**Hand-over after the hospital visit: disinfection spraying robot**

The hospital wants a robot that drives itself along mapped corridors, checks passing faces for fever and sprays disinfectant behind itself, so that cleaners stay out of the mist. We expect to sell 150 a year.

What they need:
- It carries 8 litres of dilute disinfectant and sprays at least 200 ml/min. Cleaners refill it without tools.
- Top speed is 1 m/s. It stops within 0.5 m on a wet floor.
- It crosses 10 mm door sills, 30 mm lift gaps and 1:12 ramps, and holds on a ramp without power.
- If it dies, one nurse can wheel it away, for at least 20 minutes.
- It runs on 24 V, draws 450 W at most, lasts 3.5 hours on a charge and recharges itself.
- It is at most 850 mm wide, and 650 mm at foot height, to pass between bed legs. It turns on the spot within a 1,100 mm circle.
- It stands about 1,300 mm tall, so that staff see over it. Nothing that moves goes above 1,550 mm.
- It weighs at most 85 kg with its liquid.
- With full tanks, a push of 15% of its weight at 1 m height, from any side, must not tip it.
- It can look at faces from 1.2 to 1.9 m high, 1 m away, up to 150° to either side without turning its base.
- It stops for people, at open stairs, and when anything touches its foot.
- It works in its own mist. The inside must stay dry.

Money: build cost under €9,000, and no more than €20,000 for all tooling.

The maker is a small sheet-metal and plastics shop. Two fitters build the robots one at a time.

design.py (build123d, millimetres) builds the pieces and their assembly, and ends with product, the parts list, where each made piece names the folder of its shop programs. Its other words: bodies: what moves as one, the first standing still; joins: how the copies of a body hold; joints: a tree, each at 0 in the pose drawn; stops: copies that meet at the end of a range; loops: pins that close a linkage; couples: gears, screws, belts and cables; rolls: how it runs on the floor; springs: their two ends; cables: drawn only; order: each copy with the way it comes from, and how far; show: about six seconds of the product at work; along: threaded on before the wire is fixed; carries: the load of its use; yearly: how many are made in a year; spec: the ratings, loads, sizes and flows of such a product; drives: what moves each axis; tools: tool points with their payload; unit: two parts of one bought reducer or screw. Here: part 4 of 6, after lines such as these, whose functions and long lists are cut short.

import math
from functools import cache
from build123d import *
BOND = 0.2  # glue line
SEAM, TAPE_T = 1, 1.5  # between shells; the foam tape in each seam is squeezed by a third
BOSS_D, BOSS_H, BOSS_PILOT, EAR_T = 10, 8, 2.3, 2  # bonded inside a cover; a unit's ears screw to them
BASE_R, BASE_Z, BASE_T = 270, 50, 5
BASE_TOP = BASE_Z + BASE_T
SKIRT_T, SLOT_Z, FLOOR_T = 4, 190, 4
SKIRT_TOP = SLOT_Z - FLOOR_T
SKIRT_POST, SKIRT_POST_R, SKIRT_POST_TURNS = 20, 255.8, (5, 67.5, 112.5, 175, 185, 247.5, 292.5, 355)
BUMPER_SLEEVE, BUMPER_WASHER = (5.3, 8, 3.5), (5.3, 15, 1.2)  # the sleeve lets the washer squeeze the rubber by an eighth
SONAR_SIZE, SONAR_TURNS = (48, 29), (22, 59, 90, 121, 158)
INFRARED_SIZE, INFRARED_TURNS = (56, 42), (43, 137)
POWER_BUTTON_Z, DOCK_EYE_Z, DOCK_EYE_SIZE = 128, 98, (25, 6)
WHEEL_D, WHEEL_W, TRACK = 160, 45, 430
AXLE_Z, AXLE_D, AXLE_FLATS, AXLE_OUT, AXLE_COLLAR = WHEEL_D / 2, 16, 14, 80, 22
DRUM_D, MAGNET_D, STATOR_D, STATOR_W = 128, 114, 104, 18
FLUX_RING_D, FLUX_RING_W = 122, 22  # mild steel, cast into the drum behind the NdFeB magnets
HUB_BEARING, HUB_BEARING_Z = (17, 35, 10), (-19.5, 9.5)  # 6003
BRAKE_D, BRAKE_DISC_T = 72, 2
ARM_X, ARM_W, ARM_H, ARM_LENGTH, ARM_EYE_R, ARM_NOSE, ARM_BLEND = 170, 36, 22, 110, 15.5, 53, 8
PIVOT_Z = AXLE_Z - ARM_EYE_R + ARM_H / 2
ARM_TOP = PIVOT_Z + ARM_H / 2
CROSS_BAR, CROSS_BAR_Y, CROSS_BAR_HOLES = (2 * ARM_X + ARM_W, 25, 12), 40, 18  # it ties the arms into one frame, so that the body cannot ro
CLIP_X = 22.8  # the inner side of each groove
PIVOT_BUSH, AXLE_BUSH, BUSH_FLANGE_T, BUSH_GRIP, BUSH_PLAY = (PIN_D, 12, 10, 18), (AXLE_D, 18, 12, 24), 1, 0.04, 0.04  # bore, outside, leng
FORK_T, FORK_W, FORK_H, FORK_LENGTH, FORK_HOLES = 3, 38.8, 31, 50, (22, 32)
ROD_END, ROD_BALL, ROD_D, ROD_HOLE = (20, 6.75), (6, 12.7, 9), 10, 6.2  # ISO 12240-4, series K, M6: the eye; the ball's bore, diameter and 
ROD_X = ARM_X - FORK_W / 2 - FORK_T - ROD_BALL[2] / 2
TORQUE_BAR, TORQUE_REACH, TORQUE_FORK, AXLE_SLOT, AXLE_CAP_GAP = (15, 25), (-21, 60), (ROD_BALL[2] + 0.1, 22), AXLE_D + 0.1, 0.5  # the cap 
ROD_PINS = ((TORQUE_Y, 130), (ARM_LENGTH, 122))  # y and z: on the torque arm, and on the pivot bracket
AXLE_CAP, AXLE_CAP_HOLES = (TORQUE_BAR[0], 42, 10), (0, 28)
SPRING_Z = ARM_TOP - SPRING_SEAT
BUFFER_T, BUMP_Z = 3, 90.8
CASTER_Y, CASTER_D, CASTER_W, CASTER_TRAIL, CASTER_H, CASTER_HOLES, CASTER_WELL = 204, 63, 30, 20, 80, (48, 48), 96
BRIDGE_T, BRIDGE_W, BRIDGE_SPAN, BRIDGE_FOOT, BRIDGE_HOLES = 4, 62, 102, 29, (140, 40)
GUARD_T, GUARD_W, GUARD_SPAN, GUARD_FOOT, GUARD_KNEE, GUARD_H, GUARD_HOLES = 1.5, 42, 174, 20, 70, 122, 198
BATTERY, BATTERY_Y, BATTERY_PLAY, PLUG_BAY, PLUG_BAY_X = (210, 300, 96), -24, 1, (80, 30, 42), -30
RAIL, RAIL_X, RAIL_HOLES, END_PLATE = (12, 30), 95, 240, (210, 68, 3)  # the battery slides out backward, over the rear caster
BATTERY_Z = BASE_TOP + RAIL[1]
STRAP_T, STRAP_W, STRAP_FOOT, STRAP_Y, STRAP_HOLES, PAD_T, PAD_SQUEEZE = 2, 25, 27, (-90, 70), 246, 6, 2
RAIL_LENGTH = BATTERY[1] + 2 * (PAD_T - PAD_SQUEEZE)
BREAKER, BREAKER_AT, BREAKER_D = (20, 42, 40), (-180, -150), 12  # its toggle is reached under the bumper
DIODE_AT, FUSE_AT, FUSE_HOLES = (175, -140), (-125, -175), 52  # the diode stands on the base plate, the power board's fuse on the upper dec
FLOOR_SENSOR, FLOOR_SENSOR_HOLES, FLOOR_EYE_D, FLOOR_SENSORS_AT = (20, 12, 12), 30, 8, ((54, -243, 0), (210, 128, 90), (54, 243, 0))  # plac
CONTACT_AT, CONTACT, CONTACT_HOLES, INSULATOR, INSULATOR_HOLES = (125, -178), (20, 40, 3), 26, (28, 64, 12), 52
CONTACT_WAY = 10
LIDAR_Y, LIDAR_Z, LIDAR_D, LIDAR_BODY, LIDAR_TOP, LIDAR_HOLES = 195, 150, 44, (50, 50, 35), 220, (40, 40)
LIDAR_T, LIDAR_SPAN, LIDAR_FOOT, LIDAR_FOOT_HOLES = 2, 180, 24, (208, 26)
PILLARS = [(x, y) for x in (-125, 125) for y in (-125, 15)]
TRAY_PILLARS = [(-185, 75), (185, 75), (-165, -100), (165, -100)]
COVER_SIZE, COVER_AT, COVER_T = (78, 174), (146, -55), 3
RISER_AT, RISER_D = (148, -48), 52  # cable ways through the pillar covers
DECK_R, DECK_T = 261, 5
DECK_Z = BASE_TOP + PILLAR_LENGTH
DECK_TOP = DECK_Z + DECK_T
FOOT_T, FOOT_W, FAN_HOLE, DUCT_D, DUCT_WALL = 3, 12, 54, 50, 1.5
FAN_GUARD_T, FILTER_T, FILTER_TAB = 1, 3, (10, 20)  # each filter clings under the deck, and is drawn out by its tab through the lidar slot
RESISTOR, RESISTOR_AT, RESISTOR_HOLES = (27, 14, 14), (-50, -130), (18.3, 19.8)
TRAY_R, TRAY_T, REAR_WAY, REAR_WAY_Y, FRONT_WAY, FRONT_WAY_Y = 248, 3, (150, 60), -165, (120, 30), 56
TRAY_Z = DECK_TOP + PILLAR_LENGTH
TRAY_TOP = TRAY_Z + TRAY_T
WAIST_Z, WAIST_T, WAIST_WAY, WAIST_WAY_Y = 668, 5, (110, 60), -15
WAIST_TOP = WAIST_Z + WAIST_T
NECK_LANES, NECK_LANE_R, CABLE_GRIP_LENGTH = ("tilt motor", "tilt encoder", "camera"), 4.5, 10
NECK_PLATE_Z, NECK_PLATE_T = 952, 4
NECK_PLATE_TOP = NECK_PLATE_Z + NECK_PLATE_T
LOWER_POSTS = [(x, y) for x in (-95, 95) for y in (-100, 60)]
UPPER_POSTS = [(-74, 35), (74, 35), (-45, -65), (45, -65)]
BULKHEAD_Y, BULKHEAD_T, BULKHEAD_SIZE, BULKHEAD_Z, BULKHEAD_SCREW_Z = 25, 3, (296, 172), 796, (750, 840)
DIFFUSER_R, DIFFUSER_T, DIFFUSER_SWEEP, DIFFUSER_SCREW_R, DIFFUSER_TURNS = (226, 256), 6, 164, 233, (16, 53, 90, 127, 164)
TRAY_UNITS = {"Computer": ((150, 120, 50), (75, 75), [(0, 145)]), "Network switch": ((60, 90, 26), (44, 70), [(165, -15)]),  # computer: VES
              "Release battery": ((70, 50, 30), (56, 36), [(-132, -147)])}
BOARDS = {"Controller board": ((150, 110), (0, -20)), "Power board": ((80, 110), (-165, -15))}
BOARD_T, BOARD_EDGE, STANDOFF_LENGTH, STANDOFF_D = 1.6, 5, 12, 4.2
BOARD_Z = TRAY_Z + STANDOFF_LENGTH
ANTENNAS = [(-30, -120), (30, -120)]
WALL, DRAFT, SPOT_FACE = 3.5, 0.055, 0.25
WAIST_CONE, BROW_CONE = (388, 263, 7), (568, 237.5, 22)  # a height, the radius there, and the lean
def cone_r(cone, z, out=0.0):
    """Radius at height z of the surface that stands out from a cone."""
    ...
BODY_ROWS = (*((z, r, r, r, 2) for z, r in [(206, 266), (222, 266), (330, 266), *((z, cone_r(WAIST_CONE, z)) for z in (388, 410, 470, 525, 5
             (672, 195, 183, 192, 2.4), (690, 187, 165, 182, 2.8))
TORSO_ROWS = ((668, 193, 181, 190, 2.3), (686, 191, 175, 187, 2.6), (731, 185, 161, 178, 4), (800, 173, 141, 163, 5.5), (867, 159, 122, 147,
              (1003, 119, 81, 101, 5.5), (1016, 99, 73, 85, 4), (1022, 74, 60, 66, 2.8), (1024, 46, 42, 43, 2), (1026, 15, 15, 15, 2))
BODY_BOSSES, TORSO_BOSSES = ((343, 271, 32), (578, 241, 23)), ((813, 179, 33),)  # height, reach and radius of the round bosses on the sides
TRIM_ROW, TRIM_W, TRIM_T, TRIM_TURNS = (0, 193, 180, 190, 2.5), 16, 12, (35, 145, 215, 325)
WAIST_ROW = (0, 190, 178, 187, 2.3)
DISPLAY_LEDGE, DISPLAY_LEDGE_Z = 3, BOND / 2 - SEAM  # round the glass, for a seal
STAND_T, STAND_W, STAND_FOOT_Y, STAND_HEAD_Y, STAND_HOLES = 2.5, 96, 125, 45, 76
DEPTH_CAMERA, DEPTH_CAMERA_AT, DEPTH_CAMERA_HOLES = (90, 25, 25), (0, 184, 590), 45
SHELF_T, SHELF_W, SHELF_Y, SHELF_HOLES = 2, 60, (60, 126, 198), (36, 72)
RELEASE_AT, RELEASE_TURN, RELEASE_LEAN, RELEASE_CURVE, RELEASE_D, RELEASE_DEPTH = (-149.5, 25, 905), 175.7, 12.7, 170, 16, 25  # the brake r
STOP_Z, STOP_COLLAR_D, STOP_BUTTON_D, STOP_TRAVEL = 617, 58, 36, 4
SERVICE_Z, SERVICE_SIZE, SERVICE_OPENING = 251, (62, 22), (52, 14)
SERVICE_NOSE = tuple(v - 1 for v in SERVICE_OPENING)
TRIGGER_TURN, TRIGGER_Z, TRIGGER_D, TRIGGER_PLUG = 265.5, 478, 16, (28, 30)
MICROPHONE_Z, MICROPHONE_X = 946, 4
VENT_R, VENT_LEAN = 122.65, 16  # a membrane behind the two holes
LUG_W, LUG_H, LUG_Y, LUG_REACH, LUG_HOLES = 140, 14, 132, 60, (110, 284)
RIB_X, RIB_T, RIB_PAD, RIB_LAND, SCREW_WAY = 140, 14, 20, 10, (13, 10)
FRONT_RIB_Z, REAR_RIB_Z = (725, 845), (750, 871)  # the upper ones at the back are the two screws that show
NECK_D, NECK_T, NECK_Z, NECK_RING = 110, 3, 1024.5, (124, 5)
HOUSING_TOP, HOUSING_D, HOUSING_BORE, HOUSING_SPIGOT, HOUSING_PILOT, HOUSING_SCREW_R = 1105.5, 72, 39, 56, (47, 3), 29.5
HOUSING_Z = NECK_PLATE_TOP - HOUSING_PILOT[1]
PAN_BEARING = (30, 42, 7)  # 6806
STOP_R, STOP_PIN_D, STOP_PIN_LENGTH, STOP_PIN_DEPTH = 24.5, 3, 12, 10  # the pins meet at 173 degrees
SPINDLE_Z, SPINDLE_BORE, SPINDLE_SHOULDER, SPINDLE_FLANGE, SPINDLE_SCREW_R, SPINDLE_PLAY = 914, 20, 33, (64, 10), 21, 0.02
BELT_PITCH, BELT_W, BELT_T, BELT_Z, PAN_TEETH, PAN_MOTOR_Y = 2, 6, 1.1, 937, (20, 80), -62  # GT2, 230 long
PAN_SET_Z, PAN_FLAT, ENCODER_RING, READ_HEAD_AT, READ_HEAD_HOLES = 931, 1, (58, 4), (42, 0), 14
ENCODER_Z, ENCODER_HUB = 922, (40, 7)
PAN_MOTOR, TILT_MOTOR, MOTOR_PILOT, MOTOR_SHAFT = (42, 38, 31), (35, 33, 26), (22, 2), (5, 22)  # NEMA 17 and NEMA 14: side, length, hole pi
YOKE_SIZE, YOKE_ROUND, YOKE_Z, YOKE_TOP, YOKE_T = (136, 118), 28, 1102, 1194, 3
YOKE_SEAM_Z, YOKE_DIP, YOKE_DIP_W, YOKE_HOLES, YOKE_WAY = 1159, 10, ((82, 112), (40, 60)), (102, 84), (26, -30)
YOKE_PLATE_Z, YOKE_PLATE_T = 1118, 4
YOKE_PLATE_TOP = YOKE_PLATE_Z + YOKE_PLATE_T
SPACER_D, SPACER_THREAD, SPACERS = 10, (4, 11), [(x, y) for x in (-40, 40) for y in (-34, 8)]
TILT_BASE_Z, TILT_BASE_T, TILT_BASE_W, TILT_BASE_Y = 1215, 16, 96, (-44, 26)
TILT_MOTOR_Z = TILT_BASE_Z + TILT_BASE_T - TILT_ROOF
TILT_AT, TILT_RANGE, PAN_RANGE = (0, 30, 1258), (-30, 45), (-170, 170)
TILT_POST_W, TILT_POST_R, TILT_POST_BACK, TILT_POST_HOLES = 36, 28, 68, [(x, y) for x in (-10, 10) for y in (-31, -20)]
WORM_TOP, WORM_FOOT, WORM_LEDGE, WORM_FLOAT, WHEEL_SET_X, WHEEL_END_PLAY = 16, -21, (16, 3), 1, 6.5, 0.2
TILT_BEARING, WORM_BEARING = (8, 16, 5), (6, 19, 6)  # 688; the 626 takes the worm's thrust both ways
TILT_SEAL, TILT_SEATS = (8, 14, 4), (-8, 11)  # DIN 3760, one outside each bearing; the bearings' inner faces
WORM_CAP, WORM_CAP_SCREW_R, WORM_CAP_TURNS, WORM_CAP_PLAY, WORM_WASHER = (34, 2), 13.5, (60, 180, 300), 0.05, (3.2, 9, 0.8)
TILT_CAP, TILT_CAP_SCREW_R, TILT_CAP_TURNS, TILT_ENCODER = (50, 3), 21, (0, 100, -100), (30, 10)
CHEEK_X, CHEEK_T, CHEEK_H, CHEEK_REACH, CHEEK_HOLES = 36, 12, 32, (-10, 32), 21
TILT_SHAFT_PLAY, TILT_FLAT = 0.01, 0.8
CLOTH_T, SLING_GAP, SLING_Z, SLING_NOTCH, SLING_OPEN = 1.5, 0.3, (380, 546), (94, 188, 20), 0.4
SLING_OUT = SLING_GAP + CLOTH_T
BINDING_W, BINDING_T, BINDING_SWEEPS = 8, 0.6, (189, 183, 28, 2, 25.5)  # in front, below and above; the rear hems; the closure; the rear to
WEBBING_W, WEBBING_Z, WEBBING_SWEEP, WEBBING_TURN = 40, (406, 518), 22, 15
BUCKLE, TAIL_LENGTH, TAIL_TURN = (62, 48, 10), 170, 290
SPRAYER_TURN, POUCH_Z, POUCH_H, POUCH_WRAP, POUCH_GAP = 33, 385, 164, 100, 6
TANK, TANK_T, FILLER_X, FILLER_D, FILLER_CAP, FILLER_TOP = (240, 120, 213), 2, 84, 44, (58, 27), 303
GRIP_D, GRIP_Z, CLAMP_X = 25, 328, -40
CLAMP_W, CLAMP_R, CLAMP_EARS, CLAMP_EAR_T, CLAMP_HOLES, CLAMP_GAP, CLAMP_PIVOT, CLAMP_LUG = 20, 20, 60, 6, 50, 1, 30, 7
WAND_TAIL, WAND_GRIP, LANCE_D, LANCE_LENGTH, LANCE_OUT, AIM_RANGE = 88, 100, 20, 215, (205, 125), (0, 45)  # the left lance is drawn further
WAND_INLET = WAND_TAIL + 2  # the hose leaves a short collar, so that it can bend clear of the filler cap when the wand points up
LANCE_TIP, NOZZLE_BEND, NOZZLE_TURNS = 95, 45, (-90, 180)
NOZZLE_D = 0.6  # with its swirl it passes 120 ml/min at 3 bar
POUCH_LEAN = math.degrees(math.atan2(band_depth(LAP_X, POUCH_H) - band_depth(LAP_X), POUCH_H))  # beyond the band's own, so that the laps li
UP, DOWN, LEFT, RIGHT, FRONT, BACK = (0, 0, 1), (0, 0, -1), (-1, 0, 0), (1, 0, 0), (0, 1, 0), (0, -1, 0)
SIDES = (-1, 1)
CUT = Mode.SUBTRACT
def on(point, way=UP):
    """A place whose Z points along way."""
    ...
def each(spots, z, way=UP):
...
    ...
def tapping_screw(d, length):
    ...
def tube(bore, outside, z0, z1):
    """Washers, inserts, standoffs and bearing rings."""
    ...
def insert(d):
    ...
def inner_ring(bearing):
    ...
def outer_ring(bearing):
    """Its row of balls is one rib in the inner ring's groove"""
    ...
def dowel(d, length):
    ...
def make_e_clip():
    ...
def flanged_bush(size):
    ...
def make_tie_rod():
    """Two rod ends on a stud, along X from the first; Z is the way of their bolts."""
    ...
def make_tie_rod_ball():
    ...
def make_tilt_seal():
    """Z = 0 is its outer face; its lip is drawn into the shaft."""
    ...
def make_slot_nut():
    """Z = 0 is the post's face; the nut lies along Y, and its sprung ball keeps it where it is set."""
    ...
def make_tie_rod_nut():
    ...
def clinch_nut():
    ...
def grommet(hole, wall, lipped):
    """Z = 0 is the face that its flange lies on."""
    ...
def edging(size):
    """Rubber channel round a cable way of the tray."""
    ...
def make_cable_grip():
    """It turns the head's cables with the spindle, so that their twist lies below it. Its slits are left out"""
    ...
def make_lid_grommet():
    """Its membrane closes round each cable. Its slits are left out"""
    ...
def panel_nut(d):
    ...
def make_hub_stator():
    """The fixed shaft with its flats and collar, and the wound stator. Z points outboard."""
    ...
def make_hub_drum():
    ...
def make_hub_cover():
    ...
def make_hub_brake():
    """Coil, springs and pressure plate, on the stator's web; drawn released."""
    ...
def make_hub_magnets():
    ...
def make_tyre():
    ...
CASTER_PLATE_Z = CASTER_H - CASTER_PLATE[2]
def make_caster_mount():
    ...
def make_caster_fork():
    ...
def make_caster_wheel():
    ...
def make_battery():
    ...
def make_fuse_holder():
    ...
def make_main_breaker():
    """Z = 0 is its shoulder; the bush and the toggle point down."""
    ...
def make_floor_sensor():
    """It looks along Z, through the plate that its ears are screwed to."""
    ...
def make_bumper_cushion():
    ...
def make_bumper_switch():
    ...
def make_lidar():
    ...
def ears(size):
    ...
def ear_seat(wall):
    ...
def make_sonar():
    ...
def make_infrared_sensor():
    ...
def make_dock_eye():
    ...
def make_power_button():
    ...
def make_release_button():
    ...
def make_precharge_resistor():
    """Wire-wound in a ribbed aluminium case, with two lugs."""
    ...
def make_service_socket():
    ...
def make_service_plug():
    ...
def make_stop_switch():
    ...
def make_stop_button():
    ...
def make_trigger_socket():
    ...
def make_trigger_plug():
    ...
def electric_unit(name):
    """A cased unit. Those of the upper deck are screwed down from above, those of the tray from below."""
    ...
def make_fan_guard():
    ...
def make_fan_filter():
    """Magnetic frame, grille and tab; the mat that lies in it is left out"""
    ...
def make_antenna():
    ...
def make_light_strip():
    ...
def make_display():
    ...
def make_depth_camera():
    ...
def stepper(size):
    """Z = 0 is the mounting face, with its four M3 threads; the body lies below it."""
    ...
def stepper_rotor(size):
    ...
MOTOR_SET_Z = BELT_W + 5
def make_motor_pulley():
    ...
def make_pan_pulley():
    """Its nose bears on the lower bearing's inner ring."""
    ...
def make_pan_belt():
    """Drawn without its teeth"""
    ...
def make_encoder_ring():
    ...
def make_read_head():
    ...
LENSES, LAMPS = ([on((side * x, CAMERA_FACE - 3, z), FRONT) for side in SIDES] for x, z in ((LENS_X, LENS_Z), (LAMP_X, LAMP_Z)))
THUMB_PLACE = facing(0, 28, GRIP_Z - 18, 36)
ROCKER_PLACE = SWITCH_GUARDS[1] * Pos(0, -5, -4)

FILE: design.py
@cache
def make_wand_grip():
    """Z points to the nozzle, from the clamp."""
    r = GRIP_D / 2
    with BuildPart() as part:
        turned([(2, -WAND_INLET), (4, -WAND_INLET), (4, -WAND_TAIL), (r, -WAND_TAIL), (r, WAND_GRIP), (LANCE_D / 2, WAND_GRIP), (LANCE_D / 2, 6 - WAND_TAIL), (2, 6 - WAND_TAIL)], [(3, 5), (4, 1.5)])
    return part.part


@cache
def make_wand_lance():
    """Z = 0 is 4 inside the rear end of its collar."""
    r = LANCE_D / 2
    with BuildPart() as part:
        turned([(2, -LANCE_LENGTH + 30), (r, -LANCE_LENGTH + 30), (r, -4), (r + 3, -4), (r + 3, 50), (r, 58), (3.5, 58), (3.5, LANCE_TIP), (2, LANCE_TIP)])
    return part.part


@cache
def make_nozzle():
    """An elbow that bends toward +Y, with the swirl nozzle on it."""
    with BuildPart() as jet:
        turned([(2, 0), (5, 0), (5, 6), (7.5, 8), (7.5, 40), (5, 44), (NOZZLE_D / 2, 44), (NOZZLE_D / 2, 42.5), (2, 41.5)])
    with BuildPart() as part:
        Sphere(6)
        rod(10, -12, 0)
        add(Rot(-NOZZLE_BEND, 0, 0) * jet.part)
        drill([Rot(-NOZZLE_BEND, 0, 0) * Pos(0, 0, 8)], 4, 8)
        rod(7, -12, 0, mode=CUT)
    return part.part


# ================================================================ where each piece stands

def framed(origin, x, z):
    return Plane(origin=origin, x_dir=x, z_dir=z).location


def within(frames, places):
    return [frame * place for frame in frames for place in places]


def raised(places, by):
    return [place * Pos(0, 0, by) for place in places]


def flat(spots, z):
    return [Pos(x, y, z) for x, y in spots]


HERE, HALVES, FLIP = [Pos()], [Pos(), Rot(0, 0, 180)], Rot(180, 0, 0)
HUBS = [framed((side * TRACK / 2, 0, AXLE_Z), FRONT, (side, 0, 0)) for side in SIDES]

PIVOTS = flat(FORKS, PIVOT_Z)
TORQUE_ARMS = flat(mirrored((ROD_X, 0)), AXLE_Z)
AXLE_CAPS = within(TORQUE_ARMS, [framed((0, AXLE_FLATS / 2, 0), RIGHT, FRONT)])
ROD_BALLS = [framed((side * ROD_X, *pin), Vector(0, *ROD_PINS[1]) - Vector(0, *ROD_PINS[0]), (-side, 0, 0)) for side in SIDES for pin in ROD_PINS]  # Z points inboard
ROD_GRIPS = [(TORQUE_BAR[0] / 2, TORQUE_BAR[0] / 2), (ROD_BALL[2] / 2, ROD_BALL[2] / 2 + FORK_T)] * 2  # from each ball's middle to its bolt's head and to its nut
CROSS_BAR_AT = Pos(0, ARM_LENGTH + CROSS_BAR_Y, ARM_TOP)
END_PLATES = [framed((0, BATTERY_Y + side * RAIL_LENGTH / 2, BASE_TOP + RAIL[1] / 2), (-side, 0, 0), (0, side, 0)) for side in (1, -1)]
FLOOR_SENSORS = [*BASE_EYES, LOOKOUT, *within(SIDE_LOOKOUTS, [LOOKOUT])]
FAN_GUARDS = [framed((x, y, DECK_Z), (x, 0, 0), DOWN) for x, y in FANS]
INSULATOR_Z = BASE_Z - INSULATOR[2]
HEAD, WORM = Pos(TILT_AT), Pos(0, WORM_Y, TILT_AT[2])
PAN_MOTOR_AT, TILT_MOTOR_AT = framed((0, PAN_MOTOR_Y, NECK_PLATE_TOP), BACK, DOWN), framed((0, WORM_Y, TILT_MOTOR_Z), BACK, UP)
CHEEKS = [TILT * Pos(0, 0, side * CHEEK_X) for side in SIDES]
TILT_ENCODER_AT = TILT * FLIP * Pos(0, 0, TILT_POST_W / 2)
POUCHES = [on_cone(WAIST_CONE, turn, POUCH_Z, SLING_OUT) * Rot(-POUCH_LEAN, 0, 0) for turn in REAR_TURNS]
SPRAYERS = [pouch * framed((0, 0, POUCH_GAP + TANK[1] / 2), (side, 0, 0), FRONT) for pouch, side in zip(POUCHES, SIDES)]
LOWER_CLAMPS = within(SPRAYERS, [framed((CLAMP_X, 0, GRIP_Z), FRONT, RIGHT)])
UPPER_CLAMPS = within(LOWER_CLAMPS, [Pos(0, 2 * CLAMP_PIVOT, 0) * Rot(0, 0, 180)])
AIM_PIVOTS = within(LOWER_CLAMPS, [on((0, CLAMP_PIVOT, 0), RIGHT)])
WANDS = within(UPPER_CLAMPS, [FLIP])
BUCKLES = [on_cone(WAIST_CONE, 270, z, SLING_OUT + CLOTH_T) for z in WEBBING_Z]
SERVICE_PLACE = facing(270, BODY_ROWS[1][1], SERVICE_Z)
EAR_SEATS = [place * Pos(x, y, ear_seat(wall)) for places, size, wall in ((SONARS, SONAR_SIZE, SKIRT_T), (INFRAREDS, INFRARED_SIZE, SKIRT_T), ([DOCK_EYE], DOCK_EYE_SIZE, SKIRT_T), ([SERVICE_PLACE], SERVICE_NOSE, WALL))
             for place in places for x, y in ears(size)]
LUG_SCREWS = [p for side in (1, -1) for p in grid((LUG_HOLES[0], 0), (0, side * LUG_HOLES[1] / 2))]
FRONT_RIB_SEATS = [on((side * RIB_X, BULKHEAD_Y, z), BACK) for side in SIDES for z in FRONT_RIB_Z]
SLOT_NUTS = [framed((x, BULKHEAD_Y, z), RIGHT, BACK) for x, z in BULKHEAD_SCREWS]
SKIRT_POST_ENDS = [on((x, y, z), way) for x, y in SKIRT_POSTS for z, way in ((BASE_TOP, DOWN), (SKIRT_TOP, UP))]
WASHERS = {3: (3.2, 7, 0.5), 4: (4.3, 9, 0.8), 5: (5.3, 10, 1)}  # ISO 7089


def boss_caps(bosses):
    return [on((side * (reach + radius * DRAFT + BOND / 4), 0, z), (side, 0, 0)) for z, reach, radius in bosses for side in SIDES]


def behind(place, wall, radius, d):
    """A panel nut inside a round wall."""
    return [place * Pos(0, 0, -wall - ((d + 5) / 1.8) ** 2 / (2 * radius)) * FLIP]


AT = {
    "Base plate": [Pos(0, 0, BASE_Z)], "Caster bridge": flat(CASTERS, BASE_TOP), "Caster mount": flat(CASTERS, 0), "Caster fork": flat(CASTERS, 0), "Caster washer": each(CASTER_SCREWS, CASTER_PLATE_Z, DOWN),
    "Caster wheel": [on((x, y - CASTER_TRAIL, CASTER_D / 2), RIGHT) for x, y in CASTERS],
    "Pivot bracket": [at * half for at, half in zip(flat(FORKS, BASE_TOP), HALVES)], "Swing arm": PIVOTS, "Pivot pin": within(PIVOTS, [on((0, 0, 0), RIGHT)]),
    "Pivot bush": within(PIVOTS, [on((side * ARM_W / 2, 0, 0), (side, 0, 0)) for side in SIDES]),
    "Pivot clip": within(PIVOTS, [framed((side * (CLIP_X + 0.05), 0, 0), UP, (side, 0, 0)) for side in SIDES]),
    "Axle bush": within(flat(mirrored((ARM_X, 0)), AXLE_Z), [on((side * ARM_W / 2, 0, 0), (side, 0, 0)) for side in SIDES]),
    "Torque arm": TORQUE_ARMS, "Tie rod": ROD_BALLS[::2], "Tie rod ball": ROD_BALLS, "Tie rod nut": [ball * FLIP * Pos(0, 0, nut) for ball, (_, nut) in zip(ROD_BALLS, ROD_GRIPS)],
    "Axle cap": AXLE_CAPS, "Spring post": flat(SPRING_POSTS, BASE_TOP), "Suspension spring": flat(SPRING_POSTS, SPRING_Z),
    "Rubber stop": flat(SPRING_POSTS, BASE_TOP) + flat(SPRING_POSTS, BUMP_Z), "Cross bar": [CROSS_BAR_AT], "Mudguard": within(flat(mirrored((TRACK / 2, 0)), BASE_TOP), [ACROSS]),
    "Hub stator": HUBS, "Hub drum": HUBS, "Hub cover": HUBS, "Hub flux ring": HUBS, "Hub magnets": HUBS, "Hub brake": HUBS, "Hub brake disc": raised(HUBS, -18), "Tyre": HUBS,
    **dict.fromkeys(("Hub bearing inner ring", "Hub bearing outer ring"), within(HUBS, [Pos(0, 0, z) for z in HUB_BEARING_Z])),
    "Battery": [Pos(0, BATTERY_Y, BATTERY_Z)], "Battery rail": flat(mirrored((RAIL_X, BATTERY_Y)), BASE_TOP), "Battery strap": [Pos(0, y, BASE_TOP) for y in STRAP_Y],
    "Battery end plate": END_PLATES, "Battery pad": within(END_PLATES, [Pos(0, (RAIL[1] + STRAP_W) / 2 + 2, -PAD_T)]),
    "Main breaker": flat([BREAKER_AT], BASE_TOP), "Breaker nut": each([BREAKER_AT], BASE_Z, DOWN), "Branch fuse": flat([FUSE_AT], DECK_TOP), "Floor sensor": FLOOR_SENSORS,
    "Base grommet": flat(CONTACTS, BASE_TOP), "Charge diode": flat([DIODE_AT], BASE_TOP), "Contact insulator": flat(CONTACTS, INSULATOR_Z), "Charging contact": flat(CONTACTS, INSULATOR_Z - CONTACT[2]),
    "Lidar bracket": [Pos(0, LIDAR_Y, BASE_TOP)], "Lidar": [Pos(0, LIDAR_Y, LIDAR_Z)], "Lidar collar": [Pos(0, LIDAR_Y, SLOT_Z)],
    "Pillar": flat(PILLARS, BASE_TOP) + flat(TRAY_PILLARS, DECK_TOP),
    "Front skirt": HERE, "Rear skirt": HERE, "Sensor band": HERE, "Bumper": HALVES, "Bumper cushion": HALVES, "Bumper switch": HALVES, "Screw boss": EAR_SEATS,
    "Skirt post": [Rot(0, 0, turn) * Pos(SKIRT_POST_R, 0, BASE_TOP) for turn in SKIRT_POST_TURNS], "Skirt insert": SKIRT_POST_ENDS,
    "Ultrasonic sensor": SONARS, "Infrared sensor": INFRAREDS, "Dock sensor": [DOCK_EYE], "Power button": [POWER_BUTTON], "Power button nut": behind(POWER_BUTTON, SKIRT_T, BASE_R, 22),
    "Slot floor": [Pos(0, 0, SKIRT_TOP)], "Pillar cover": [Pos(x, y, SLOT_Z) * Rot(0, 0, 180 * (x < 0)) for x, y in mirrored(COVER_AT)],
    "Upper deck": [Pos(0, 0, DECK_Z)], "Light strip": [Pos(0, 0, DECK_Z)], "Light diffuser": [Pos(0, 0, DECK_Z - DIFFUSER_T)], "Lower post": flat(LOWER_POSTS, DECK_TOP),
    **{name: flat(spots, DECK_TOP) for name, (_, _, spots) in FOOTED_UNITS.items()}, **{name: flat(spots, TRAY_TOP) for name, (_, _, spots) in TRAY_UNITS.items()},
    **{name: flat([centre], BOARD_Z) for name, (_, centre) in BOARDS.items()}, "Precharge resistor": flat([RESISTOR_AT], DECK_TOP),
    "Fan guard": FAN_GUARDS, "Fan filter": raised(FAN_GUARDS, FAN_GUARD_T), "Fan": flat(FANS, DECK_TOP), "Fan duct": flat(FANS, DUCT_Z),
    "Electronics tray": [Pos(0, 0, TRAY_Z)], "Standoff": flat(STANDOFFS, TRAY_Z), "Shell bracket": [Rot(0, 0, turn) for turn in FRONT_TURNS + REAR_TURNS],
    "Riser grommet": flat(mirrored(RISER_AT), DECK_TOP), "Rear edging": [Pos(0, REAR_WAY_Y, TRAY_Z)], "Front edging": [Pos(0, FRONT_WAY_Y, TRAY_Z)], "Cable membrane": [Pos(0, 0, WAIST_TOP)],
    "Cable grip": [Pos(0, 0, YOKE_PLATE_Z - CABLE_GRIP_LENGTH - 2)],
    "Waist deck": [Pos(0, 0, WAIST_Z)], "Upper post": flat(UPPER_POSTS, WAIST_TOP), "Trim ring": [Pos(0, 0, WAIST_TOP)], "Antenna": flat(ANTENNAS, WAIST_TOP),
    "Stand nut": each(STAND_FOOT_SCREWS, WAIST_TOP + STAND_T), "Shelf nut": each(SHELF_SCREWS, WAIST_Z - SHELF_T, DOWN),
    "Bulkhead nut": [on((side * RIB_X, BULKHEAD_Y, REAR_RIB_Z[1]), FRONT) for side in SIDES],
    "Display stand": [ACROSS], "Depth camera shelf": [ACROSS], "Depth camera": [Pos(DEPTH_CAMERA_AT)], "Display": [SCREEN], "Screen surround": raised([SCREEN], BOND / 2),
    "Side lookout bracket": within(SIDE_LOOKOUTS, [ACROSS]), "Release button": [RELEASE_PLACE], "Release button nut": behind(RELEASE_PLACE, WALL, RELEASE_CURVE, RELEASE_D),
    "Lookout bracket": [ACROSS], "Display tape": raised([SCREEN], DISPLAY_LEDGE_Z), "Body seam tape": HALVES, "Torso seam tape": HALVES, "Vent membrane": [facing(270, VENT_R, MICROPHONE_Z, VENT_LEAN) * FLIP],
    "Lower waist tape": [Pos(0, 0, WAIST_TOP - TAPE_T)], "Upper waist tape": [Pos(0, 0, WAIST_TOP + TRIM_T)], "Service plug": [SERVICE_PLACE],
    "Body front shell": HERE, "Body rear shell": HERE, "Front lug": HERE, "Rear lug": HERE, "Lug insert": flat(LUG_SCREWS, WAIST_Z), "Sensor window": HERE,
    "Stop switch": [STOP_PLACE], "Stop button": [STOP_PLACE], "Stop switch nut": behind(STOP_PLACE, WALL, cone_r(BROW_CONE, STOP_Z), 22), "Service socket": [SERVICE_PLACE],
    "Trigger socket": [TRIGGER_PLACE], "Trigger socket nut": behind(TRIGGER_PLACE, WALL, cone_r(WAIST_CONE, TRIGGER_Z), TRIGGER_D), "Trigger plug": [TRIGGER_PLACE],
    "Large side cap": boss_caps([BODY_BOSSES[0], *TORSO_BOSSES]), "Small side cap": boss_caps(BODY_BOSSES[1:]),
    "Bulkhead": [BULKHEAD], "Slot nut": SLOT_NUTS, "Torso front shell": HERE, "Torso rear shell": HERE,
    "Left front rib": HERE, "Right front rib": HERE, "Left rear rib": HERE, "Right rear rib": HERE, "Rib insert": FRONT_RIB_SEATS,
    "Rib dowel": [on((side * RIB_X, BULKHEAD_Y - BULKHEAD_T - 10, REAR_RIB_Z[0]), FRONT) for side in SIDES],
    "Neck plate": [Pos(0, 0, NECK_PLATE_Z)], "Pan housing": [Pos(0, 0, HOUSING_Z)], "Neck sleeve": [Pos(0, 0, NECK_Z)], "Neck ring": [Pos(0, 0, NECK_Z)],
    **dict.fromkeys(("Pan bearing inner ring", "Pan bearing outer ring"), [Pos(0, 0, HOUSING_Z), Pos(0, 0, HOUSING_TOP - PAN_BEARING[2])]),
    "Fixed stop pin": [Pos(0, STOP_R, HOUSING_TOP - STOP_PIN_DEPTH)], "Moving stop pin": [Pos(0, -STOP_R, YOKE_PLATE_Z - STOP_PIN_LENGTH)],
    "Pan motor": [PAN_MOTOR_AT], "Pan rotor": [PAN_MOTOR_AT], "Motor pulley": [Pos(0, PAN_MOTOR_Y, BELT_Z)], "Pan pulley": [Pos(0, 0, BELT_Z)], "Pan belt": [Pos(0, 0, BELT_Z)],
    "Pan encoder ring": [Pos(0, 0, ENCODER_Z)], "Pan encoder head": flat([READ_HEAD_AT], NECK_PLATE_Z), "Pan spindle": [Pos(0, 0, SPINDLE_Z)],
    "Yoke plate": [Pos(0, 0, YOKE_PLATE_Z)], "Yoke tub": [Pos(0, 0, YOKE_Z)], "Yoke lid": [Pos(0, 0, YOKE_Z)], "Yoke insert": each(grid(YOKE_HOLES), YOKE_PLATE_TOP, DOWN),
    "Lid grommet": [Pos(0, YOKE_WAY[1], YOKE_TOP)], "Head spacer": flat(SPACERS, YOKE_PLATE_TOP), "Tilt base": [Pos(0, 0, TILT_BASE_Z)], "Tilt post": [TILT], "Bearing cap": raised([TILT], TILT_POST_W / 2), "Tilt shaft": [TILT],
    **dict.fromkeys(("Tilt bearing inner ring", "Tilt bearing outer ring"), [TILT * Pos(0, 0, TILT_SEATS[0]) * FLIP, TILT * Pos(0, 0, TILT_SEATS[1])]),
    "Tilt seal": [TILT_ENCODER_AT, TILT * Pos(0, 0, TILT_POST_W / 2 + TILT_CAP[1])],
    **dict.fromkeys(("Worm bearing inner ring", "Worm bearing outer ring"), raised([WORM], WORM_TOP)), "Worm washer": raised([WORM], WORM_TOP + WORM_BEARING[2]), "Worm cap": [TILT * WORM_CAP_PLACE],
    "Tilt motor": [TILT_MOTOR_AT], "Tilt rotor": [TILT_MOTOR_AT], "Worm": [WORM], "Worm wheel": [TILT], "Tilt encoder": [TILT_ENCODER_AT], "Tilt encoder hub": raised([TILT_ENCODER_AT], 1),
    "Cheek": CHEEKS, "Camera": [HEAD], "Camera hood": [HEAD], "Lens": within([HEAD], LENSES), "Lamp": within([HEAD], LAMPS),
    "Sling band": HERE, "Pouch wall": POUCHES, "Pouch bottom": within(POUCHES, [Rot(90, 0, 0)]), "Pouch binding": POUCHES, "Upper binding": HERE, "Lower binding": HERE,
    **{f"{edge} binding": [Rot(0, 0, 180 + side * (SLING_OPEN + sweep / 2)) for side in SIDES] for edge, sweep in (("Hem", BINDING_SWEEPS[2]), ("Rear top", BINDING_SWEEPS[4]))},
    "Closure binding": [Rot(0, 0, 180 + SLING_OPEN + BINDING_SWEEPS[3] / 2)],
    **dict.fromkeys(("Lower webbing", "Upper webbing"), [Rot(0, 0, 180 + side * WEBBING_TURN) for side in SIDES]),
    "Webbing tail": [on_cone(WAIST_CONE, TAIL_TURN, WEBBING_Z[0], SLING_OUT + CLOTH_T)], "Buckle": within(BUCKLES, [Rot(0, 0, 180), Pos()]),
    "Sprayer tank": SPRAYERS, "Sprayer head": SPRAYERS, "Sprayer pump": SPRAYERS, "Sprayer switch": within(SPRAYERS, [ROCKER_PLACE]), "Sprayer trigger": within(SPRAYERS, [THUMB_PLACE]),
    "Filler cap": within(SPRAYERS, [Pos(FILLER_X, 0, FILLER_TOP)]),
    "Clamp body": LOWER_CLAMPS + UPPER_CLAMPS, "Clamp cap": within(LOWER_CLAMPS + UPPER_CLAMPS, [Rot(0, 0, 180)]), "Clamp liner": LOWER_CLAMPS + UPPER_CLAMPS,
    "Aim washer": within(AIM_PIVOTS, [FLIP * Pos(0, 0, CLAMP_LUG)]), "Aim nut": within(AIM_PIVOTS, [FLIP * Pos(0, 0, CLAMP_LUG + 0.5)]),
    "Wand grip": WANDS, "Wand lance": [wand * Pos(0, 0, out) for wand, out in zip(WANDS, LANCE_OUT)],
    "Nozzle": [wand * Pos(0, 0, out + LANCE_TIP) * Rot(0, 0, turn) for wand, out, turn in zip(WANDS, LANCE_OUT, NOZZLE_TURNS)],
    "Bumper sleeve": each(BUMPER_SCREWS, BASE_Z, DOWN), "Bumper washer": each(BUMPER_SCREWS, BASE_Z - BUMPER_SLEEVE[2], DOWN), "Diffuser washer": each(DIFFUSER_SCREWS, DECK_Z - DIFFUSER_T, DOWN), "Anchor washer": shell_screws(REAR_TURNS, SLING_OUT),
    "Rib washer": [on((side * RIB_X, BULKHEAD_Y - BULKHEAD_T - RIB_LAND, REAR_RIB_Z[1]), BACK) for side in SIDES],
}

CAP, BUTTON, SUNK, GRUB, TAPPING = "ISO4762", "ISO7380", "ISO10642", "ISO4026", "TAPPING"
# Screws: standard, thread, length and places
SCREWS = {
    "Caster screw": (CAP, 5, 8, raised(AT["Caster washer"], WASHERS[5][2])),  # with thread lock
    "Bridge screw, thread lock": (BUTTON, 5, 10, each(BRIDGE_SCREWS, BASE_TOP + BRIDGE_T)),
    "Pivot bracket screw, thread lock": (BUTTON, 5, 8, each(FORK_SCREWS, BASE_TOP + FORK_T)),
    "Axle cap screw, thread lock": (CAP, 6, 25, within(AXLE_CAPS, flat(grid(AXLE_CAP_HOLES), AXLE_CAP[2]))),  # 5 N m
    "Tie rod bolt": (CAP, 6, 25, [ball * Pos(0, 0, head) for ball, (head, _) in zip(ROD_BALLS, ROD_GRIPS)]),
    "Cross bar screw, thread lock": (CAP, 8, 25, within([CROSS_BAR_AT], flat(CROSS_BAR_SCREWS, CROSS_BAR[2]))),  # 20 N m
    "Spring post screw, thread lock": (CAP, 6, 25, each(SPRING_POSTS, BASE_Z, DOWN)),
    "Mudguard screw": (BUTTON, 4, 6, each(GUARD_SCREWS, BASE_TOP + GUARD_T)),
    "Strap screw": (BUTTON, 5, 8, each(STRAP_SCREWS, BASE_TOP + STRAP_T)),
    "Rail screw, thread lock": (BUTTON, 5, 16, each(RAIL_SCREWS, BASE_Z, DOWN)),
    "End plate screw": (BUTTON, 6, 16, within(END_PLATES, flat(mirrored((RAIL_X, 0)), END_PLATE[2]))),
    "Floor sensor screw": (CAP, 3, 6, within(FLOOR_SENSORS, each(grid((FLOOR_SENSOR_HOLES, 0)), -EAR_T, DOWN))),
    "Lookout screw": (CAP, 3, 6, LOOKOUT_SCREWS),
    "Side lookout screw": (CAP, 4, 10, each(SIDE_LOOKOUT_SCREWS, WAIST_TOP)),
    "Resistor screw": (CAP, 3, 8, each(RESISTOR_SCREWS, DECK_TOP + EAR_T)),
    "Ear screw": (TAPPING, 2.9, 9.5, within(EAR_SEATS, [on((0, 0, -EAR_T), DOWN)])),
    "Fuse screw": (CAP, 4, 10, each(DIODE_SCREWS, BASE_TOP + 5) + each(FUSE_SCREWS, DECK_TOP + 5)),
    "Insulator screw": (CAP, 4, 16, each(INSULATOR_SCREWS, BASE_TOP)),
    "Contact screw": (SUNK, 3, 10, each([p for c in CONTACTS for p in grid((0, CONTACT_HOLES), c)], INSULATOR_Z - CONTACT[2], DOWN)),
    "Lidar screw": (CAP, 3, 8, each(grid(LIDAR_HOLES, (0, LIDAR_Y)), LIDAR_Z - LIDAR_T, DOWN)),
    "Lidar bracket screw": (BUTTON, 5, 8, each(LIDAR_FOOT_SCREWS, BASE_TOP + LIDAR_T)),
    "Pillar screw, thread lock": (CAP, 8, 20, each(PILLARS, BASE_Z, DOWN) + each(PILLARS, DECK_TOP) + each(TRAY_PILLARS, DECK_Z, DOWN) + each(TRAY_PILLARS, TRAY_TOP)),
    "Skirt screw": (SUNK, 4, 12, each(SKIRT_POSTS, BASE_Z, DOWN)),
    "Slot floor screw": (SUNK, 4, 12, each(SKIRT_POSTS, SLOT_Z)),
    "Bumper screw": (BUTTON, 5, 10, raised(AT["Bumper washer"], BUMPER_WASHER[2])),
    "Deck unit screw": (CAP, 4, 8, each(unit_holes(FOOTED_UNITS), DECK_TOP + FOOT_T)),
    "Fan screw": (CAP, 4, 35, within(AT["Fan duct"], flat(grid(FAN_HOLES), FOOT_T))),
    "Diffuser screw": (CAP, 3, 12, raised(AT["Diffuser washer"], WASHERS[3][2])),
    "Post screw, thread lock": (CAP, 5, 16, each(LOWER_POSTS, DECK_Z, DOWN) + each(LOWER_POSTS, WAIST_TOP) + each(UPPER_POSTS, WAIST_Z, DOWN) + each(UPPER_POSTS, NECK_PLATE_TOP)),
    "Tray unit screw": (CAP, 4, 10, each(unit_holes(TRAY_UNITS), TRAY_Z, DOWN)),
    "Board screw": (CAP, 3, 8, each(STANDOFFS, BOARD_Z + BOARD_T)),
    "Shell bracket screw": (CAP, 4, 8, each(BRACKET_SCREWS, TRAY_Z, DOWN)),
    "Stand screw": (CAP, 4, 10, each(STAND_FOOT_SCREWS, WAIST_Z, DOWN) + each(STAND_HEAD_SCREWS, NECK_PLATE_Z - STAND_T, DOWN)),
    "Shelf screw": (CAP, 4, 10, each(SHELF_SCREWS, WAIST_TOP)),
    "Depth camera screw": (CAP, 3, 8, each(grid((DEPTH_CAMERA_HOLES, 0), DEPTH_CAMERA_AT), DEPTH_CAMERA_AT[2] - SHELF_T, DOWN)),
    "Trim screw": (SUNK, 4, 16, each(TRIM_SCREWS, WAIST_TOP + TRIM_T)),
    "Lug screw": (CAP, 4, 12, each(LUG_SCREWS, WAIST_TOP)),
    "Front shell screw": (SUNK, 4, 8, shell_screws(FRONT_TURNS, -SPOT_FACE)),
    "Sling anchor": (BUTTON, 4, 12, raised(AT["Anchor washer"], WASHERS[4][2])),
    "Display screw": (CAP, 4, 8, VESA_SCREWS),
    "Bulkhead screw": (CAP, 5, 8, raised(SLOT_NUTS, BULKHEAD_T)),
    "Front rib screw": (CAP, 4, 10, raised(FRONT_RIB_SEATS, BULKHEAD_T)),
    "Rear rib screw": (CAP, 4, 16, raised(AT["Rib washer"], 0.5)),
    "Housing screw": (CAP, 4, 12, each(HOUSING_SCREWS, NECK_PLATE_Z, DOWN)),
    "Pan motor screw": (CAP, 3, 8, each(PAN_MOTOR_SCREWS, NECK_PLATE_Z, DOWN)),
    "Encoder head screw": (CAP, 3, 35, each(READ_HEAD_SCREWS, ENCODER_Z, DOWN)),
    "Neck screw": (SUNK, 3, 10, each(NECK_SCREWS, HOUSING_TOP)),
    "Pulley set screw, thread lock": (GRUB, 4, 8, [on((side * (PAN_BEARING[0] / 2 - PAN_FLAT + 8), 0, PAN_SET_Z), (side, 0, 0)) for side in SIDES]),
    "Shaft set screw, thread lock": (GRUB, 3, 5, [on((0, PAN_MOTOR_Y - 7, BELT_Z + MOTOR_SET_Z), BACK), on((0, (SPINDLE_PLAY - PAN_BEARING[0]) / 2 - 5, ENCODER_Z - ENCODER_HUB[1] / 2), BACK)]),
    "Worm screw, thread lock": (CAP, 3, 8, raised(AT["Worm washer"], WORM_WASHER[2])),
    "Worm cap screw": (BUTTON, 3, 8, within(AT["Worm cap"], flat(WORM_CAP_SCREWS, WORM_CAP[1]))),

    "Worm wheel set screw, thread lock": (GRUB, 4, 5, [TILT * on((TILT_FLAT - TILT_BEARING[0] / 2 - 5, 0, WHEEL_SET_X), LEFT)]),
    "Spindle screw": (CAP, 4, 12, each(SPINDLE_SCREWS, YOKE_PLATE_TOP)),
    "Spacer screw": (CAP, 4, 12, each(SPACERS, YOKE_PLATE_Z, DOWN)),
    "Yoke screw": (CAP, 3, 25, each(grid(YOKE_HOLES), YOKE_Z, DOWN)),
    "Tilt base screw": (CAP, 4, 20, each(SPACERS, TILT_BASE_Z + TILT_BASE_T - 4.5)),
    "Tilt post screw": (CAP, 4, 25, each(TILT_POST_HOLES, TILT_BASE_Z, DOWN)),
    "Tilt motor screw": (SUNK, 3, 6, each(TILT_MOTOR_SCREWS, TILT_BASE_Z + TILT_BASE_T)),
    "Bearing cap screw": (CAP, 3, 8, within(AT["Bearing cap"], flat(TILT_CAP_SCREWS, TILT_CAP[1]))),
    "Tilt encoder screw": (CAP, 3, 8, within([TILT_ENCODER_AT], flat(TILT_ENCODER_SCREWS, 3))),
    "Cheek set screw, thread lock": (GRUB, 4, 6, within(CHEEKS, [on((TILT_FLAT - TILT_BEARING[0] / 2 - 6, 0, 0), LEFT)])),
    "Camera screw": (CAP, 4, 50, within(CHEEKS, [on((CHEEK_REACH[0], side * CHEEK_HOLES / 2, 0), LEFT) for side in SIDES])),
    "Clamp screw": (CAP, 3, 12, within(AT["Clamp body"], CLAMP_SCREWS)),
    "Aim bolt": (CAP, 5, 25, raised(AIM_PIVOTS, CLAMP_LUG)),
}
AT |= {name: row[3] for name, row in SCREWS.items()}


def screw(name):
    standard, d, length, _ = SCREWS[name]
    return {CAP: cap_screw, BUTTON: button_screw, SUNK: sunk_screw, GRUB: set_screw, TAPPING: tapping_screw}[standard](d, length)


def washer(d):
    return tube(*WASHERS[d][:2], 0, WASHERS[d][2])


if __name__ == "__main__":
    assembly = Compound(children=[
        *[at * make_base_plate() for at in AT["Base plate"]],  # Base plate
        *[at * make_caster_bridge() for at in AT["Caster bridge"]],  # Caster bridge
        *[at * make_caster_mount() for at in AT["Caster mount"]],  # Caster mount
        *[at * make_caster_fork() for at in AT["Caster fork"]],  # Caster fork
        *[at * washer(5) for at in AT["Caster washer"]],  # Caster washer
        *[at * make_caster_wheel() for at in AT["Caster wheel"]],  # Caster wheel
        *[at * make_pivot_bracket() for at in AT["Pivot bracket"]],  # Pivot bracket
        *[at * make_swing_arm() for at in AT["Swing arm"]],  # Swing arm
        *[at * make_pivot_pin() for at in AT["Pivot pin"]],  # Pivot pin
        *[at * flanged_bush(PIVOT_BUSH) for at in AT["Pivot bush"]],  # Pivot bush
        *[at * make_e_clip() for at in AT["Pivot clip"]],  # Pivot clip
        *[at * make_axle_cap() for at in AT["Axle cap"]],  # Axle cap
        *[at * flanged_bush(AXLE_BUSH) for at in AT["Axle bush"]],  # Axle bush
        *[at * make_torque_arm() for at in AT["Torque arm"]],  # Torque arm
        *[at * make_tie_rod() for at in AT["Tie rod"]],  # Tie rod
        *[at * make_tie_rod_ball() for at in AT["Tie rod ball"]],  # Tie rod ball
        *[at * make_tie_rod_nut() for at in AT["Tie rod nut"]],  # Tie rod nut
        *[at * make_cross_bar() for at in AT["Cross bar"]],  # Cross bar
        *[at * make_mudguard() for at in AT["Mudguard"]],  # Mudguard
        *[at * make_spring_post() for at in AT["Spring post"]],  # Spring post
        *[at * make_suspension_spring() for at in AT["Suspension spring"]],  # Suspension spring
        *[at * make_rubber_stop() for at in AT["Rubber stop"]],  # Rubber stop
        *[at * make_hub_stator() for at in AT["Hub stator"]],  # Hub stator
        *[at * make_hub_drum() for at in AT["Hub drum"]],  # Hub drum
        *[at * make_hub_cover() for at in AT["Hub cover"]],  # Hub cover
        *[at * tube(MAGNET_D, FLUX_RING_D, -FLUX_RING_W / 2, FLUX_RING_W / 2) for at in AT["Hub flux ring"]],  # Hub flux ring
        *[at * make_hub_magnets() for at in AT["Hub magnets"]],  # Hub magnets
        *[at * make_hub_brake() for at in AT["Hub brake"]],  # Hub brake
        *[at * tube(HUB_BEARING[1] + 8, BRAKE_D, 0, BRAKE_DISC_T) for at in AT["Hub brake disc"]],  # Hub brake disc
        *[at * make_tyre() for at in AT["Tyre"]],  # Tyre
        *[at * inner_ring(HUB_BEARING) for at in AT["Hub bearing inner ring"]],  # Hub bearing inner ring
        *[at * outer_ring(HUB_BEARING) for at in AT["Hub bearing outer ring"]],  # Hub bearing outer ring
        *[at * make_battery() for at in AT["Battery"]],  # Battery
        *[at * make_battery_rail() for at in AT["Battery rail"]],  # Battery rail
        *[at * make_battery_end_plate() for at in AT["Battery end plate"]],  # Battery end plate
        *[at * make_battery_strap() for at in AT["Battery strap"]],  # Battery strap
        *[at * make_battery_pad() for at in AT["Battery pad"]],  # Battery pad
        *[at * grommet(CONTACT_WAY, BASE_T, False) for at in AT["Base grommet"]],  # Base grommet
        *[at * make_main_breaker() for at in AT["Main breaker"]],  # Main breaker
        *[at * panel_nut(BREAKER_D) for at in AT["Breaker nut"]],  # Breaker nut
        *[at * make_fuse_holder() for at in AT["Branch fuse"]],  # Branch fuse
        *[at * make_fuse_holder() for at in AT["Charge diode"]],  # Charge diode
        *[at * make_contact_insulator() for at in AT["Contact insulator"]],  # Contact insulator
        *[at * make_charging_contact() for at in AT["Charging contact"]],  # Charging contact
        *[at * make_lidar_bracket() for at in AT["Lidar bracket"]],  # Lidar bracket
        *[at * make_lidar() for at in AT["Lidar"]],  # Lidar
        *[at * make_lidar_collar() for at in AT["Lidar collar"]],  # Lidar collar
        *[at * make_pillar() for at in AT["Pillar"]],  # Pillar
        *[at * make_front_skirt() for at in AT["Front skirt"]],  # Front skirt
        *[at * make_rear_skirt() for at in AT["Rear skirt"]],  # Rear skirt
        *[at * make_sensor_band() for at in AT["Sensor band"]],  # Sensor band
        *[at * make_bumper() for at in AT["Bumper"]],  # Bumper
        *[at * make_bumper_cushion() for at in AT["Bumper cushion"]],  # Bumper cushion
        *[at * make_bumper_switch() for at in AT["Bumper switch"]],  # Bumper switch
        *[at * make_skirt_post() for at in AT["Skirt post"]],  # Skirt post
        *[at * insert(4) for at in AT["Skirt insert"]],  # Skirt insert
        *[at * make_sonar() for at in AT["Ultrasonic sensor"]],  # Ultrasonic sensor
        *[at * make_infrared_sensor() for at in AT["Infrared sensor"]],  # Infrared sensor
        *[at * make_dock_eye() for at in AT["Dock sensor"]],  # Dock sensor
        *[at * make_floor_sensor() for at in AT["Floor sensor"]],  # Floor sensor
        *[at * make_screw_boss() for at in AT["Screw boss"]],  # Screw boss
        *[at * make_power_button() for at in AT["Power button"]],  # Power button
        *[at * panel_nut(22) for at in AT["Power button nut"]],  # Power button nut
        *[at * make_slot_floor() for at in AT["Slot floor"]],  # Slot floor
        *[at * make_pillar_cover() for at in AT["Pillar cover"]],  # Pillar cover
        *[at * make_upper_deck() for at in AT["Upper deck"]],  # Upper deck
        *[at * make_light_strip() for at in AT["Light strip"]],  # Light strip
        *[at * make_light_diffuser() for at in AT["Light diffuser"]],  # Light diffuser
        *[at * make_lower_post() for at in AT["Lower post"]],  # Lower post
        *[at * electric_unit("Servo driver") for at in AT["Servo driver"]],  # Servo driver
        *[at * electric_unit("Drive contactor") for at in AT["Drive contactor"]],  # Drive contactor
        *[at * make_precharge_resistor() for at in AT["Precharge resistor"]],  # Precharge resistor
        *[at * electric_unit("Safety relay") for at in AT["Safety relay"]],  # Safety relay
        *[at * electric_unit("Converter") for at in AT["Converter"]],  # Converter
        *[at * electric_unit("Amplifier") for at in AT["Amplifier"]],  # Amplifier
        *[at * electric_unit("Fan") for at in AT["Fan"]],  # Fan
        *[at * make_fan_guard() for at in AT["Fan guard"]],  # Fan guard
        *[at * make_fan_filter() for at in AT["Fan filter"]],  # Fan filter
        *[at * make_fan_duct() for at in AT["Fan duct"]],  # Fan duct
        *[at * electric_unit("Speaker") for at in AT["Speaker"]],  # Speaker
        *[at * electric_unit("Computer") for at in AT["Computer"]],  # Computer
        *[at * electric_unit("Network switch") for at in AT["Network switch"]],  # Network switch
        *[at * electric_unit("Release battery") for at in AT["Release battery"]],  # Release battery
        *[at * make_release_button() for at in AT["Release button"]],  # Release button
        *[at * panel_nut(RELEASE_D) for at in AT["Release button nut"]],  # Release button nut
        *[at * make_controller_board() for at in AT["Controller board"]],  # Controller board
        *[at * make_power_board() for at in AT["Power board"]],  # Power board
        *[at * make_electronics_tray() for at in AT["Electronics tray"]],  # Electronics tray
        *[at * tube(3, STANDOFF_D, 0, STANDOFF_LENGTH) for at in AT["Standoff"]],  # Standoff
        *[at * make_shell_bracket() for at in AT["Shell bracket"]],  # Shell bracket
        *[at * grommet(RISER_D, DECK_T, True) for at in AT["Riser grommet"]],  # Riser grommet
        *[at * edging(REAR_WAY) for at in AT["Rear edging"]],  # Rear edging
        *[at * edging(FRONT_WAY) for at in AT["Front edging"]],  # Front edging
        *[at * make_cable_membrane() for at in AT["Cable membrane"]],  # Cable membrane
        *[at * make_cable_grip() for at in AT["Cable grip"]],  # Cable grip
        *[at * make_waist_deck() for at in AT["Waist deck"]],  # Waist deck
        *[at * make_upper_post() for at in AT["Upper post"]],  # Upper post
        *[at * make_trim_ring() for at in AT["Trim ring"]],  # Trim ring
        *[at * make_antenna() for at in AT["Antenna"]],  # Antenna
        *[at * clinch_nut() for at in AT["Stand nut"]],  # Stand nut
        *[at * clinch_nut() for at in AT["Shelf nut"]],  # Shelf nut
        *[at * clinch_nut() for at in AT["Bulkhead nut"]],  # Bulkhead nut
        *[at * make_display_stand() for at in AT["Display stand"]],  # Display stand
        *[at * make_depth_camera_shelf() for at in AT["Depth camera shelf"]],  # Depth camera shelf
        *[at * make_depth_camera() for at in AT["Depth camera"]],  # Depth camera
        *[at * make_lookout_bracket() for at in AT["Lookout bracket"]],  # Lookout bracket
        *[at * make_side_lookout_bracket() for at in AT["Side lookout bracket"]],  # Side lookout bracket
        *[at * make_display() for at in AT["Display"]],  # Display
        *[at * make_screen_surround() for at in AT["Screen surround"]],  # Screen surround
        *[at * make_body_front_shell() for at in AT["Body front shell"]],  # Body front shell
        *[at * make_body_rear_shell() for at in AT["Body rear shell"]],  # Body rear shell
        *[at * make_front_lug() for at in AT["Front lug"]],  # Front lug
        *[at * make_rear_lug() for at in AT["Rear lug"]],  # Rear lug
        *[at * insert(4) for at in AT["Lug insert"]],  # Lug insert
        *[at * make_sensor_window() for at in AT["Sensor window"]],  # Sensor window
        *[at * make_stop_switch() for at in AT["Stop switch"]],  # Stop switch
        *[at * make_stop_button() for at in AT["Stop button"]],  # Stop button
        *[at * panel_nut(22) for at in AT["Stop switch nut"]],  # Stop switch nut
        *[at * make_service_socket() for at in AT["Service socket"]],  # Service socket
        *[at * make_service_plug() for at in AT["Service plug"]],  # Service plug
        *[at * make_trigger_socket() for at in AT["Trigger socket"]],  # Trigger socket
        *[at * panel_nut(TRIGGER_D) for at in AT["Trigger socket nut"]],  # Trigger socket nut
        *[at * make_trigger_plug() for at in AT["Trigger plug"]],  # Trigger plug
        *[at * make_large_side_cap() for at in AT["Large side cap"]],  # Large side cap
        *[at * make_small_side_cap() for at in AT["Small side cap"]],  # Small side cap
        *[at * make_bulkhead() for at in AT["Bulkhead"]],  # Bulkhead
        *[at * make_slot_nut() for at in AT["Slot nut"]],  # Slot nut
        *[at * make_torso_front_shell() for at in AT["Torso front shell"]],  # Torso front shell
        *[at * make_torso_rear_shell() for at in AT["Torso rear shell"]],  # Torso rear shell
        *[at * make_body_seam_tape() for at in AT["Body seam tape"]],  # Body seam tape
        *[at * make_torso_seam_tape() for at in AT["Torso seam tape"]],  # Torso seam tape
        *[at * waist_tape(TRIM_ROW, WAIST_ROW) for at in AT["Lower waist tape"]],  # Lower waist tape
        *[at * waist_tape(TORSO_ROWS[1], shrunk(TORSO_ROWS[1], 5)) for at in AT["Upper waist tape"]],  # Upper waist tape
        *[at * make_display_tape() for at in AT["Display tape"]],  # Display tape
        *[at * make_vent_membrane() for at in AT["Vent membrane"]],  # Vent membrane
        *[at * make_left_front_rib() for at in AT["Left front rib"]],  # Left front rib
        *[at * make_right_front_rib() for at in AT["Right front rib"]],  # Right front rib
        *[at * make_left_rear_rib() for at in AT["Left rear rib"]],  # Left rear rib
        *[at * make_right_rear_rib() for at in AT["Right rear rib"]],  # Right rear rib
        *[at * insert(4) for at in AT["Rib insert"]],  # Rib insert
        *[at * dowel(4, 16) for at in AT["Rib dowel"]],  # Rib dowel
        *[at * make_neck_plate() for at in AT["Neck plate"]],  # Neck plate
        *[at * make_pan_housing() for at in AT["Pan housing"]],  # Pan housing
        *[at * make_neck_sleeve() for at in AT["Neck sleeve"]],  # Neck sleeve
        *[at * make_neck_ring() for at in AT["Neck ring"]],  # Neck ring
        *[at * inner_ring(PAN_BEARING) for at in AT["Pan bearing inner ring"]],  # Pan bearing inner ring
        *[at * outer_ring(PAN_BEARING) for at in AT["Pan bearing outer ring"]],  # Pan bearing outer ring
        *[at * dowel(STOP_PIN_D, STOP_PIN_LENGTH) for at in AT["Fixed stop pin"]],  # Fixed stop pin
        *[at * dowel(STOP_PIN_D, STOP_PIN_LENGTH) for at in AT["Moving stop pin"]],  # Moving stop pin
        *[at * stepper(PAN_MOTOR) for at in AT["Pan motor"]],  # Pan motor
        *[at * stepper_rotor(PAN_MOTOR) for at in AT["Pan rotor"]],  # Pan rotor
        *[at * make_motor_pulley() for at in AT["Motor pulley"]],  # Motor pulley
        *[at * make_pan_pulley() for at in AT["Pan pulley"]],  # Pan pulley
        *[at * make_pan_belt() for at in AT["Pan belt"]],  # Pan belt
        *[at * make_encoder_ring() for at in AT["Pan encoder ring"]],  # Pan encoder ring
        *[at * make_read_head() for at in AT["Pan encoder head"]],  # Pan encoder head
        *[at * make_pan_spindle() for at in AT["Pan spindle"]],  # Pan spindle
        *[at * make_yoke_plate() for at in AT["Yoke plate"]],  # Yoke plate
        *[at * make_yoke_tub() for at in AT["Yoke tub"]],  # Yoke tub
        *[at * make_yoke_lid() for at in AT["Yoke lid"]],  # Yoke lid
        *[at * insert(3) for at in AT["Yoke insert"]],  # Yoke insert
        *[at * make_lid_grommet() for at in AT["Lid grommet"]],  # Lid grommet
        *[at * make_head_spacer() for at in AT["Head spacer"]],  # Head spacer
        *[at * make_tilt_base() for at in AT["Tilt base"]],  # Tilt base
        *[at * make_tilt_post() for at in AT["Tilt post"]],  # Tilt post
        *[at * make_bearing_cap() for at in AT["Bearing cap"]],  # Bearing cap
        *[at * make_tilt_shaft() for at in AT["Tilt shaft"]],  # Tilt shaft
        *[at * make_tilt_seal() for at in AT["Tilt seal"]],  # Tilt seal
        *[at * inner_ring(TILT_BEARING) for at in AT["Tilt bearing inner ring"]],  # Tilt bearing inner ring
        *[at * outer_ring(TILT_BEARING) for at in AT["Tilt bearing outer ring"]],  # Tilt bearing outer ring
